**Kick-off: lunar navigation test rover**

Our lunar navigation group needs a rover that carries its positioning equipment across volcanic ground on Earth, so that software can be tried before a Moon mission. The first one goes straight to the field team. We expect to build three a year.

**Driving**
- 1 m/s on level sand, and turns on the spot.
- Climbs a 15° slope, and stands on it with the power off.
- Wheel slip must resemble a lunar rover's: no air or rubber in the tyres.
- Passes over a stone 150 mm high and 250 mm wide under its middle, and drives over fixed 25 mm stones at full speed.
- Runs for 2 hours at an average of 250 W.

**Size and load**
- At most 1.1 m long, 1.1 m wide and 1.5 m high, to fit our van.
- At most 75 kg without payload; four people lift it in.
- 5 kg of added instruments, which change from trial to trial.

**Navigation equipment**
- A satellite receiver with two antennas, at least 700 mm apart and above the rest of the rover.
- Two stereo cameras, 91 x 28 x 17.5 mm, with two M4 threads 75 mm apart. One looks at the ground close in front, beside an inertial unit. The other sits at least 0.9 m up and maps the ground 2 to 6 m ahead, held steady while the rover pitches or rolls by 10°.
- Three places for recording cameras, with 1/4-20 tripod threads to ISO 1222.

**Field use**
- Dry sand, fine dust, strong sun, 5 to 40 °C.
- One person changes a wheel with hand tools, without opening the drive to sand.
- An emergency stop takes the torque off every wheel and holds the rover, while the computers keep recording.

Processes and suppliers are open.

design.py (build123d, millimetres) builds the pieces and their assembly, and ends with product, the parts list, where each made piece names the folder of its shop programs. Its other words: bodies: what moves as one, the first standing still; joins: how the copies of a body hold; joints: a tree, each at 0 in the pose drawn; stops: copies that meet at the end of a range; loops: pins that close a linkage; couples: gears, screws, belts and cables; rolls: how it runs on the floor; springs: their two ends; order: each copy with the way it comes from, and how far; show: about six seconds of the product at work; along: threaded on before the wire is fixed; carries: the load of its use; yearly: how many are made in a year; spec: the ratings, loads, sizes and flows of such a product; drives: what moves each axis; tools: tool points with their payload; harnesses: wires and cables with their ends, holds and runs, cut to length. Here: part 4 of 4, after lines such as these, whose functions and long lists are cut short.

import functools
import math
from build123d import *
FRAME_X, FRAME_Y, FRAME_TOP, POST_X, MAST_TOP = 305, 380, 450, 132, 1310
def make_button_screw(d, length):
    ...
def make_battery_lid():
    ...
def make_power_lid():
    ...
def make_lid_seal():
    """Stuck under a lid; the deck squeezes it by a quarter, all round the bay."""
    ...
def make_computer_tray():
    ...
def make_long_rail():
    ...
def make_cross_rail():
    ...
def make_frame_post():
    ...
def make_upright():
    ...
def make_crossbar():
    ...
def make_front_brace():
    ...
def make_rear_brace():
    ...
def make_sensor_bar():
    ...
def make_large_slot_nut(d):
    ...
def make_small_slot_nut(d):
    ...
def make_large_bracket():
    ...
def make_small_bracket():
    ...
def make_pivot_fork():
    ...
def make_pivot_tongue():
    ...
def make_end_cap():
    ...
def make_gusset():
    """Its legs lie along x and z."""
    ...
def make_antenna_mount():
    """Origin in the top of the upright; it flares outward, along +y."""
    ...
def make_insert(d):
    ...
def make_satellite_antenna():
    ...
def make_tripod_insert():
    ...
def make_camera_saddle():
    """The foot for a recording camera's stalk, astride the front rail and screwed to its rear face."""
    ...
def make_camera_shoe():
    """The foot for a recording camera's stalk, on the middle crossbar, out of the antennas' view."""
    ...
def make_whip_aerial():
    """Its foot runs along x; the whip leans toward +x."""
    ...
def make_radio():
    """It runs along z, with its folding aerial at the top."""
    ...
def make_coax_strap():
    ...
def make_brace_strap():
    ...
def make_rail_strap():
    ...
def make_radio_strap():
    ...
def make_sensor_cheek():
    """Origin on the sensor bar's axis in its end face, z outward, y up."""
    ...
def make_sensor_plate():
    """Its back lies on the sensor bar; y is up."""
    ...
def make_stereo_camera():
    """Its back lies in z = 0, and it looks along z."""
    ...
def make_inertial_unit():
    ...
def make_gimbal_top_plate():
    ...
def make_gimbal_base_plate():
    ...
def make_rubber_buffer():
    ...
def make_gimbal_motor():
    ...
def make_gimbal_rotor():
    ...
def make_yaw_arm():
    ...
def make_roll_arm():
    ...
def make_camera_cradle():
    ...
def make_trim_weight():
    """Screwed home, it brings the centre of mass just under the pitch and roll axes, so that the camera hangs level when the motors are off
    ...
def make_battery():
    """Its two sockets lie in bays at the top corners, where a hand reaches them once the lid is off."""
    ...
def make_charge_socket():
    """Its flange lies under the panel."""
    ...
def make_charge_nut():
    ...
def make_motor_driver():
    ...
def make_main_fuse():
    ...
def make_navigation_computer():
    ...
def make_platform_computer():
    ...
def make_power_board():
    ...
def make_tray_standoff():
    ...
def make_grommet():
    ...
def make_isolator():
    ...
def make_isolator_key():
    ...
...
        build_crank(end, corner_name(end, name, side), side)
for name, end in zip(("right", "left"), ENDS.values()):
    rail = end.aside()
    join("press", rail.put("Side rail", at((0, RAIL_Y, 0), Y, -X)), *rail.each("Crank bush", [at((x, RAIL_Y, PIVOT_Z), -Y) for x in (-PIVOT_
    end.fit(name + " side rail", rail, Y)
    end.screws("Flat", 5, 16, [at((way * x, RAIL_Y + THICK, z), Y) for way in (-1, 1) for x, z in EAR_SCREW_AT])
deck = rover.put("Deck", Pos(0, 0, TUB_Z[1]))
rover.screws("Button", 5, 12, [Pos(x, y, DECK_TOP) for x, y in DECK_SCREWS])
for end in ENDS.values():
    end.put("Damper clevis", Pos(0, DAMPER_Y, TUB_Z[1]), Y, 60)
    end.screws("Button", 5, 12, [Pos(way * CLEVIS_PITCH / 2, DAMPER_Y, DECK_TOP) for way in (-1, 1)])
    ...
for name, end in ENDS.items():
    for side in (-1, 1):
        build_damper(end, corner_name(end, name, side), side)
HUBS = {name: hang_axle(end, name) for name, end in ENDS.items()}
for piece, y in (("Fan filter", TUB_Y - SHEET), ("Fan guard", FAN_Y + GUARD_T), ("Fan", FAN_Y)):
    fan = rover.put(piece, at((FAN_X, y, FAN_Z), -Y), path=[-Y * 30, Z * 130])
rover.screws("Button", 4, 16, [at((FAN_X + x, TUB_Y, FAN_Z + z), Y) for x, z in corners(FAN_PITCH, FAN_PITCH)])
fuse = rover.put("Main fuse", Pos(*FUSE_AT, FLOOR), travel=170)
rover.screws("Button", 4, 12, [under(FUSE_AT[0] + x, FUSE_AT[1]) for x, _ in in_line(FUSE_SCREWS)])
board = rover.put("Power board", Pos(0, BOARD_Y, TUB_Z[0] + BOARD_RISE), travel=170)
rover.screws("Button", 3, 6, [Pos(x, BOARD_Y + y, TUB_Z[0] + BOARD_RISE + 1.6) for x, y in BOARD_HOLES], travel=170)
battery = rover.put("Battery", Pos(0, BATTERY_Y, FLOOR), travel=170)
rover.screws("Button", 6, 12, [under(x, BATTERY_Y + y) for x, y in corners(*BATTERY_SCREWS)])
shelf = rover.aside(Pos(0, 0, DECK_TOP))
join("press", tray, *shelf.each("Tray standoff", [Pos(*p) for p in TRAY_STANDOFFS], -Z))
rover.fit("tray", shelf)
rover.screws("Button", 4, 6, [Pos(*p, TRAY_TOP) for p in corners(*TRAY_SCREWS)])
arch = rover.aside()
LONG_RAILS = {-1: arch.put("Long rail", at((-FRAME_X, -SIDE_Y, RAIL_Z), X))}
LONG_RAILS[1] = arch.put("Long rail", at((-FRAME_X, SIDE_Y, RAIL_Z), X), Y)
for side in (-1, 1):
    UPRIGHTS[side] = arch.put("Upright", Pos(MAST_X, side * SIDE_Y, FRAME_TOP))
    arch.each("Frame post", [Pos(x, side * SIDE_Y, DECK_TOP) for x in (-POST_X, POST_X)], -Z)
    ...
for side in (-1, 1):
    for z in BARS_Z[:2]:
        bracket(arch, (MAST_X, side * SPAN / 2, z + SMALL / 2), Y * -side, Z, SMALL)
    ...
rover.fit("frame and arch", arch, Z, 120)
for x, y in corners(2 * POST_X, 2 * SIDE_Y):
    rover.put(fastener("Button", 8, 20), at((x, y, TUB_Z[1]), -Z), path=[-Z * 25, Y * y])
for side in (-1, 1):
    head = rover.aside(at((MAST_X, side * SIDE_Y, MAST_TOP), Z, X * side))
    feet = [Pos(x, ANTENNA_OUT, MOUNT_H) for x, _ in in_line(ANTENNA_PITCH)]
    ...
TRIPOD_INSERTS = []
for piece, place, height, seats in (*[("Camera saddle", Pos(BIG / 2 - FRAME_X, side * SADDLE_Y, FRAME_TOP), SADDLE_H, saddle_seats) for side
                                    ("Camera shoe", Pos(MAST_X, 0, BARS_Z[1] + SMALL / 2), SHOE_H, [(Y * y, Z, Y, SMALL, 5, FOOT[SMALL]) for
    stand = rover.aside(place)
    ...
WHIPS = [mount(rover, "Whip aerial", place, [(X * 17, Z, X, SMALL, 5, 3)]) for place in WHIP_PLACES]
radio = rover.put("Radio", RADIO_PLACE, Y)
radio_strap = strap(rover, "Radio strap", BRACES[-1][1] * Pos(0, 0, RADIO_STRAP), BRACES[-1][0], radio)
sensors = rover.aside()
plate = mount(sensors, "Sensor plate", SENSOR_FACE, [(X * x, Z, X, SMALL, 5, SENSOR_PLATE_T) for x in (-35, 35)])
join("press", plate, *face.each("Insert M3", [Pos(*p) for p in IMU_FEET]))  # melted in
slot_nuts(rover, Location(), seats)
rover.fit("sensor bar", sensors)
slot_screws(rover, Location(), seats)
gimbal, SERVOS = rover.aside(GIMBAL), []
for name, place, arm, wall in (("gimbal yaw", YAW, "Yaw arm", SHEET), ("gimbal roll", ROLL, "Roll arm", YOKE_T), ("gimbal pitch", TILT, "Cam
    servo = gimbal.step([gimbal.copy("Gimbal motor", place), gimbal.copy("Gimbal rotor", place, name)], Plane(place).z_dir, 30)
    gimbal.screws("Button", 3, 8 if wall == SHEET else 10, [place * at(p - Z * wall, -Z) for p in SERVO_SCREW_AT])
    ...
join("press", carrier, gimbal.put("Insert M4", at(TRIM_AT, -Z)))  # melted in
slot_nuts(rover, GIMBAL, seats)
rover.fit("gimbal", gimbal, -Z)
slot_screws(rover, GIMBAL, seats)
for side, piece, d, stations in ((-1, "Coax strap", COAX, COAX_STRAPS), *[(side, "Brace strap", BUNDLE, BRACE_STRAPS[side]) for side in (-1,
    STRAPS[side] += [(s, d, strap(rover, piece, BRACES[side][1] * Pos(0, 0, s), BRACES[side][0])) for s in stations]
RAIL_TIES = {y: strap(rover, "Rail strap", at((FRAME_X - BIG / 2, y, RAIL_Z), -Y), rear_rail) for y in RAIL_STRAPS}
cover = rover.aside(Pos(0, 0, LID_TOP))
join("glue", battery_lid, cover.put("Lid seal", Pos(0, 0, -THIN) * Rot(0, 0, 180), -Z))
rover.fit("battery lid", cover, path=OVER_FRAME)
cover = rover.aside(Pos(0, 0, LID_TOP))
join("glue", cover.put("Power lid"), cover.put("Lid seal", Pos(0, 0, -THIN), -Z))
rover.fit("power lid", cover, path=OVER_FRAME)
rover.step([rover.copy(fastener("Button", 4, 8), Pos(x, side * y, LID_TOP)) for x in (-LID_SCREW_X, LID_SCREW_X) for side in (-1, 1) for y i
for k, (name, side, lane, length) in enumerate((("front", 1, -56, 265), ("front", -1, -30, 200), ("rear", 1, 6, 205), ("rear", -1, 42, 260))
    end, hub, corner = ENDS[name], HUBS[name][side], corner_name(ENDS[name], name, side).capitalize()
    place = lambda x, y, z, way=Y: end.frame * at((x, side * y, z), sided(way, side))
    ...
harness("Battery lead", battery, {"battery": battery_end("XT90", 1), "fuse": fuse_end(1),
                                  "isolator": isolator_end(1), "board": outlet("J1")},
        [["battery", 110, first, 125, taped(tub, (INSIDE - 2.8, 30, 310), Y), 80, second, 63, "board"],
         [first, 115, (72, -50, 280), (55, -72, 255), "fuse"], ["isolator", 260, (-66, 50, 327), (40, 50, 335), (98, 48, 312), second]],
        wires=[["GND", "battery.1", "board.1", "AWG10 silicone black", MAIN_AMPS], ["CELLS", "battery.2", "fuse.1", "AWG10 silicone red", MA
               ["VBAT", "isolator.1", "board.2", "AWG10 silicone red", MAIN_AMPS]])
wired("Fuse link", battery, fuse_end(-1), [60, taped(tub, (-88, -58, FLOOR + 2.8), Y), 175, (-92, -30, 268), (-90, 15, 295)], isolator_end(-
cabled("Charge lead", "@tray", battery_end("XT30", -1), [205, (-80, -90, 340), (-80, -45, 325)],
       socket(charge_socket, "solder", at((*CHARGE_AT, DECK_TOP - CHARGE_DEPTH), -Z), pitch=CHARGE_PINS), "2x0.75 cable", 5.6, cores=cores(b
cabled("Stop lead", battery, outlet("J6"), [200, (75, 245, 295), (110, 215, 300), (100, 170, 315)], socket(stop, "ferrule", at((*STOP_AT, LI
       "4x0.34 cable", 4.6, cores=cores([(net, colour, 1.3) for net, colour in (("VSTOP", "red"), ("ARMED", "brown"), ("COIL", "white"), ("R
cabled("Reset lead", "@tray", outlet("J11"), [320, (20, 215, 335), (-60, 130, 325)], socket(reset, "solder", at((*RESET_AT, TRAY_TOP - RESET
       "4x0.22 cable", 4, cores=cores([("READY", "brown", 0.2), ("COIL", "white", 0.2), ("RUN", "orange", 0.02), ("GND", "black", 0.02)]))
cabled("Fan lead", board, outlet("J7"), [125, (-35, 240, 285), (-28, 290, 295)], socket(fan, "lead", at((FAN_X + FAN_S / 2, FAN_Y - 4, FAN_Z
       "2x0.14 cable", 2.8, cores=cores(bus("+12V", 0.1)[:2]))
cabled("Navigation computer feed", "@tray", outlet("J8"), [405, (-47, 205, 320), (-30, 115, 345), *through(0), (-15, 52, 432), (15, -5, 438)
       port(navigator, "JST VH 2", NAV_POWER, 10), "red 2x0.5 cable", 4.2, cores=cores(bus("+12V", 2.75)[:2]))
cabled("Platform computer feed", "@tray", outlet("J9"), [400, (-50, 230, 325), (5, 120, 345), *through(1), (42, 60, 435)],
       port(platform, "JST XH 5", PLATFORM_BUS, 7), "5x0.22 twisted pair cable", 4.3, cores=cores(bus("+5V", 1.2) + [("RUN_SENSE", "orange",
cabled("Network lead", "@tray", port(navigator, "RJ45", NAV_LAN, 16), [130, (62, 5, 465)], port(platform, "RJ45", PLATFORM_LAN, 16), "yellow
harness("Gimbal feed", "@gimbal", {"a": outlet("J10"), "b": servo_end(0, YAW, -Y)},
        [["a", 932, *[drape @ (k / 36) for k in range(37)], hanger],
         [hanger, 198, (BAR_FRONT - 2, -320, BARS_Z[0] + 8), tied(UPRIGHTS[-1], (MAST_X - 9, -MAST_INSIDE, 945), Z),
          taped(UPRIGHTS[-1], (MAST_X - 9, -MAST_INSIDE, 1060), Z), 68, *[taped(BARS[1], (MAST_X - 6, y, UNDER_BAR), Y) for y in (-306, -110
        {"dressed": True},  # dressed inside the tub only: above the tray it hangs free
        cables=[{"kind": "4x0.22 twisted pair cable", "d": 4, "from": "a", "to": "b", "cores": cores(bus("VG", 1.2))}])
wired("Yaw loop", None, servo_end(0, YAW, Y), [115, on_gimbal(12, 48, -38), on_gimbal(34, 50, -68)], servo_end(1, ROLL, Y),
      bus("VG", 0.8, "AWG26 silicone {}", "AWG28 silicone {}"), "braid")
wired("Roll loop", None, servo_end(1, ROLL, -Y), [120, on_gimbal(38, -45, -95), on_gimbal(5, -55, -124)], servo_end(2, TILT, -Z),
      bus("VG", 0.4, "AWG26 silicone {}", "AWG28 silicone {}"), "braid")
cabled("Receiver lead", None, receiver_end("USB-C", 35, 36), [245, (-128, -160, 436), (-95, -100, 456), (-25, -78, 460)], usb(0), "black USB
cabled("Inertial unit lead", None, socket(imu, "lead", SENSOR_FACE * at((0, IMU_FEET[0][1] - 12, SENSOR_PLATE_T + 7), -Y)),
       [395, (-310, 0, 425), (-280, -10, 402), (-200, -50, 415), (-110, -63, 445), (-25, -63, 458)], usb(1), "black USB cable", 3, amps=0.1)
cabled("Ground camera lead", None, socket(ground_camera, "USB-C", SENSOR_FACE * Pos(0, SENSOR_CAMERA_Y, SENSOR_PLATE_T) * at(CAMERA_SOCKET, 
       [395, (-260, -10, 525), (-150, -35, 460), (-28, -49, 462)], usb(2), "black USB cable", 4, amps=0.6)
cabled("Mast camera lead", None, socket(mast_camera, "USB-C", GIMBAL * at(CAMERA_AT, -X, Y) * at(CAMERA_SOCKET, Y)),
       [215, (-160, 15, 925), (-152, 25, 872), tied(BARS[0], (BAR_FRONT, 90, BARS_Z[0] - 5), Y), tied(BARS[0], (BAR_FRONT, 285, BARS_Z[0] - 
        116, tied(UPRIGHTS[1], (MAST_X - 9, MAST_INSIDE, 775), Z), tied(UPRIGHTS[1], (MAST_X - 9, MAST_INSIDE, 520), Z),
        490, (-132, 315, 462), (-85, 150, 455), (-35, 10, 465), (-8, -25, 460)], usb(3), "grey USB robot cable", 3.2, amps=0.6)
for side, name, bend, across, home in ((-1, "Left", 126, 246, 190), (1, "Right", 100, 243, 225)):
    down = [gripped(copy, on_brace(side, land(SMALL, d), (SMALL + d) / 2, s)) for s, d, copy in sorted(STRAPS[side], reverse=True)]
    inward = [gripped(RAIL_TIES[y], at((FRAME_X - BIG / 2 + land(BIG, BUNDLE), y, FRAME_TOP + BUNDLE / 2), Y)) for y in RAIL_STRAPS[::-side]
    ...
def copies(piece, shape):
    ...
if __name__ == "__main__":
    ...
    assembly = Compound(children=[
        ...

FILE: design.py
        *copies("Fan", make_fan()),  # Fan
        *copies("Fan filter", make_fan_filter()),  # Fan filter
        *copies("Button screw M4x16", make_button_screw(4, 16)),  # Button screw M4x16
        *copies("Button screw M4x12", make_button_screw(4, 12)),  # Button screw M4x12
        *copies("Motor driver", make_motor_driver()),  # Motor driver
        *copies("Main fuse", make_main_fuse()),  # Main fuse
        *copies("Power board", make_power_board()),  # Power board
        *copies("Button screw M3x6", make_button_screw(3, 6)),  # Button screw M3x6
        *copies("Battery", make_battery()),  # Battery
        *copies("Button screw M6x12", make_button_screw(6, 12)),  # Button screw M6x12
        *copies("Computer tray", make_computer_tray()),  # Computer tray
        *copies("Tray standoff", make_tray_standoff()),  # Tray standoff
        *copies("Grommet", make_grommet()),  # Grommet
        *copies("Isolator", make_isolator()),  # Isolator
        *copies("Isolator key", make_isolator_key()),  # Isolator key
        *copies("Charge socket", make_charge_socket()),  # Charge socket
        *copies("Charge nut", make_charge_nut()),  # Charge nut
        *copies("Reset button", make_reset_button()),  # Reset button
        *copies("Reset cap", make_reset_cap()),  # Reset cap
        *copies("Navigation computer", make_navigation_computer()),  # Navigation computer
        *copies("Platform computer", make_platform_computer()),  # Platform computer
        *copies("Button screw M4x6", make_button_screw(4, 6)),  # Button screw M4x6
        *copies("Long rail", make_long_rail()),  # Long rail
        *copies("Cross rail", make_cross_rail()),  # Cross rail
        *copies("Upright", make_upright()),  # Upright
        *copies("Frame post", make_frame_post()),  # Frame post
        *copies("End cap", make_end_cap()),  # End cap
        *copies("Large slot nut M6", make_large_slot_nut(6)),  # Large slot nut M6
        *copies("Large bracket", make_large_bracket()),  # Large bracket
        *copies("Crossbar", make_crossbar()),  # Crossbar
        *copies("Small slot nut M5", make_small_slot_nut(5)),  # Small slot nut M5
        *copies("Large slot nut M5", make_large_slot_nut(5)),  # Large slot nut M5
        *copies("Small bracket", make_small_bracket()),  # Small bracket
        *copies("Button screw M5x8", make_button_screw(5, 8)),  # Button screw M5x8
        *copies("Button screw M5x10", make_button_screw(5, 10)),  # Button screw M5x10
        *copies("Gusset", make_gusset()),  # Gusset
        *copies("Pivot fork", make_pivot_fork()),  # Pivot fork
        *copies("Front brace", make_front_brace()),  # Front brace
        *copies("Pivot tongue", make_pivot_tongue()),  # Pivot tongue
        *copies("Button screw M5x25", make_button_screw(5, 25)),  # Button screw M5x25
        *copies("Rear brace", make_rear_brace()),  # Rear brace
        *copies("Button screw M8x20", make_button_screw(8, 20)),  # Button screw M8x20
        *copies("Antenna mount", make_antenna_mount()),  # Antenna mount
        *copies("Insert M4", make_insert(4)),  # Insert M4
        *copies("Satellite antenna", make_satellite_antenna()),  # Satellite antenna
        *copies("Camera saddle", make_camera_saddle()),  # Camera saddle
        *copies("Camera shoe", make_camera_shoe()),  # Camera shoe
        *copies("Tripod insert", make_tripod_insert()),  # Tripod insert
        *copies("Whip aerial", make_whip_aerial()),  # Whip aerial
        *copies("Radio", make_radio()),  # Radio
        *copies("Radio strap", make_radio_strap()),  # Radio strap
        *copies("Sensor bar", make_sensor_bar()),  # Sensor bar
        *copies("Sensor plate", make_sensor_plate()),  # Sensor plate
        *copies("Insert M3", make_insert(3)),  # Insert M3
        *copies("Inertial unit", make_inertial_unit()),  # Inertial unit
        *copies("Stereo camera", make_stereo_camera()),  # Stereo camera
        *copies("Sensor cheek", make_sensor_cheek()),  # Sensor cheek
        *copies("Button screw M5x20", make_button_screw(5, 20)),  # Button screw M5x20
        *copies("Gimbal base plate", make_gimbal_base_plate()),  # Gimbal base plate
        *copies("Gimbal motor", make_gimbal_motor()),  # Gimbal motor
        *copies("Gimbal rotor", make_gimbal_rotor()),  # Gimbal rotor
        *copies("Button screw M3x8", make_button_screw(3, 8)),  # Button screw M3x8
        *copies("Yaw arm", make_yaw_arm()),  # Yaw arm
        *copies("Button screw M3x10", make_button_screw(3, 10)),  # Button screw M3x10
        *copies("Roll arm", make_roll_arm()),  # Roll arm
        *copies("Camera cradle", make_camera_cradle()),  # Camera cradle
        *copies("Trim weight", make_trim_weight()),  # Trim weight
        *copies("Rubber buffer", make_rubber_buffer()),  # Rubber buffer
        *copies("Gimbal top plate", make_gimbal_top_plate()),  # Gimbal top plate
        *copies("Coax strap", make_coax_strap()),  # Coax strap
        *copies("Brace strap", make_brace_strap()),  # Brace strap
        *copies("Rail strap", make_rail_strap()),  # Rail strap
        *copies("Battery lid", make_battery_lid()),  # Battery lid
        *copies("Receiver", make_receiver()),  # Receiver
        *copies("Receiver bezel", make_receiver_bezel()),  # Receiver bezel
        *copies("Button screw M3x16", make_button_screw(3, 16)),  # Button screw M3x16
        *copies("Lid handle", make_lid_handle()),  # Lid handle
        *copies("Power lid", make_power_lid()),  # Power lid
        *copies("Lid seal", make_lid_seal()),  # Lid seal
        *copies("Stop button", make_stop_button()),  # Stop button
        *copies("Stop knob", make_stop_knob()),  # Stop knob
        *copies("Stop nut", make_stop_nut()),  # Stop nut
    ])

CRANKS = [f"{end} {side} crank" for end in ("front", "rear") for side in ("left", "right")]


def pose(roll, cranks, yaw, lean, pitch):
    return {"move": {"roll": roll, **dict(zip(CRANKS, cranks)), "gimbal yaw": yaw, "gimbal roll": lean, "gimbal pitch": pitch}, "seconds": 1.5, "steady": True}


product = {
    "name": "Lunar navigation test rover",
    "yearly": 3,
    "pieces": PIECES,
    "bodies": BODIES,
    "joins": JOINS,
    "joints": JOINTS,
    "stops": STOPS,
    "loops": LOOPS,
    "couples": COUPLES,
    "springs": SPRINGS,
    "drives": DRIVES,
    "rolls": {"along": [-1, 0, 0], "wheels": WHEELS},
    "tools": [{"on": deck, "at": [0, 0, FRAME_TOP], "payload_kg": 5}],  # added instruments
    "carries": [{"on": list(LONG_RAILS.values()), "newtons": 50}],
    # Rails. VBAT: battery, 25.2 V, through the 50 A fuse and the isolator to J1: 38 A at rated torque, 50 A for seconds with all wheels at their peak
    # (battery 60 A, AWG10 silicone 51 A, XT90 45 A and 90 A peak). VDRIVE: VBAT through contactor K1, 80 A DC. VM1 to VM4: VDRIVE through 15 A each, for 11.5 A.
    # VAUX: VBAT through 4 A. VG: VAUX through 2 A. +12V and +5V: converters on VAUX, 3 A each. VSTOP: VBAT through 2 A, for the stop circuit and the brakes.
    # Each wheel motor, with its brake and encoder: its own driver on J2 to J5, by its axle lead and motor lead.
    # Gimbal motors and their encoders: drivers of their own on VG and CAN, by the gimbal feed from J10 and the two loops.
    # Stop button, by the stop lead on J6: its first contact drops K1 and the latch K2, its second cuts RUN, the only supply of the brakes and of
    # the drivers' safe-torque-off inputs. The motors cannot feed RUN, so the brakes close also downhill. The computers stay on, and read RUN on J9.
    # Reset button, by the reset lead on J11: it sets K2 again, through K1's mirror contact, so not while K1 is welded. Its lamp shows RUN.
    # R2 charges the drivers before K1 closes; with K1 open, D7 returns the motors' energy to the battery and D8 clamps VDRIVE.
    # Fan: +12V on J7. Navigation computer with its USB loads: +12V, 2.75 A, on J8. Platform computer: +5V and CAN on J9.
    # Charger, 29.4 V 5 A: the socket on the tray, by the charge lead to the battery's one-way port, so that the socket's pins are dead.
    # Cameras, inertial unit, receiver and radio: the navigation computer's USB. Antennas: coax to the receiver. Whips: coax to the navigation computer.
    "harnesses": HARNESSES,
    "order": rover.steps,
    "show": [pose(350, (12, 3, 0, 0), 25, 0, -20), pose(700, (3, 12, 12, 3), 0, 20, 0), pose(1050, (0, 0, 3, 12), -25, -20, 15), pose(1400, (0, 0, 0, 0), 0, 0, 0)],
    "spec": {"grams": 60000, "size": [990, 930, 1343], "volts": 25.2, "watts": 250, "run_hours": 2, "mates": [[insert, "1/4-20"] for insert in TRIPOD_INSERTS]},
}
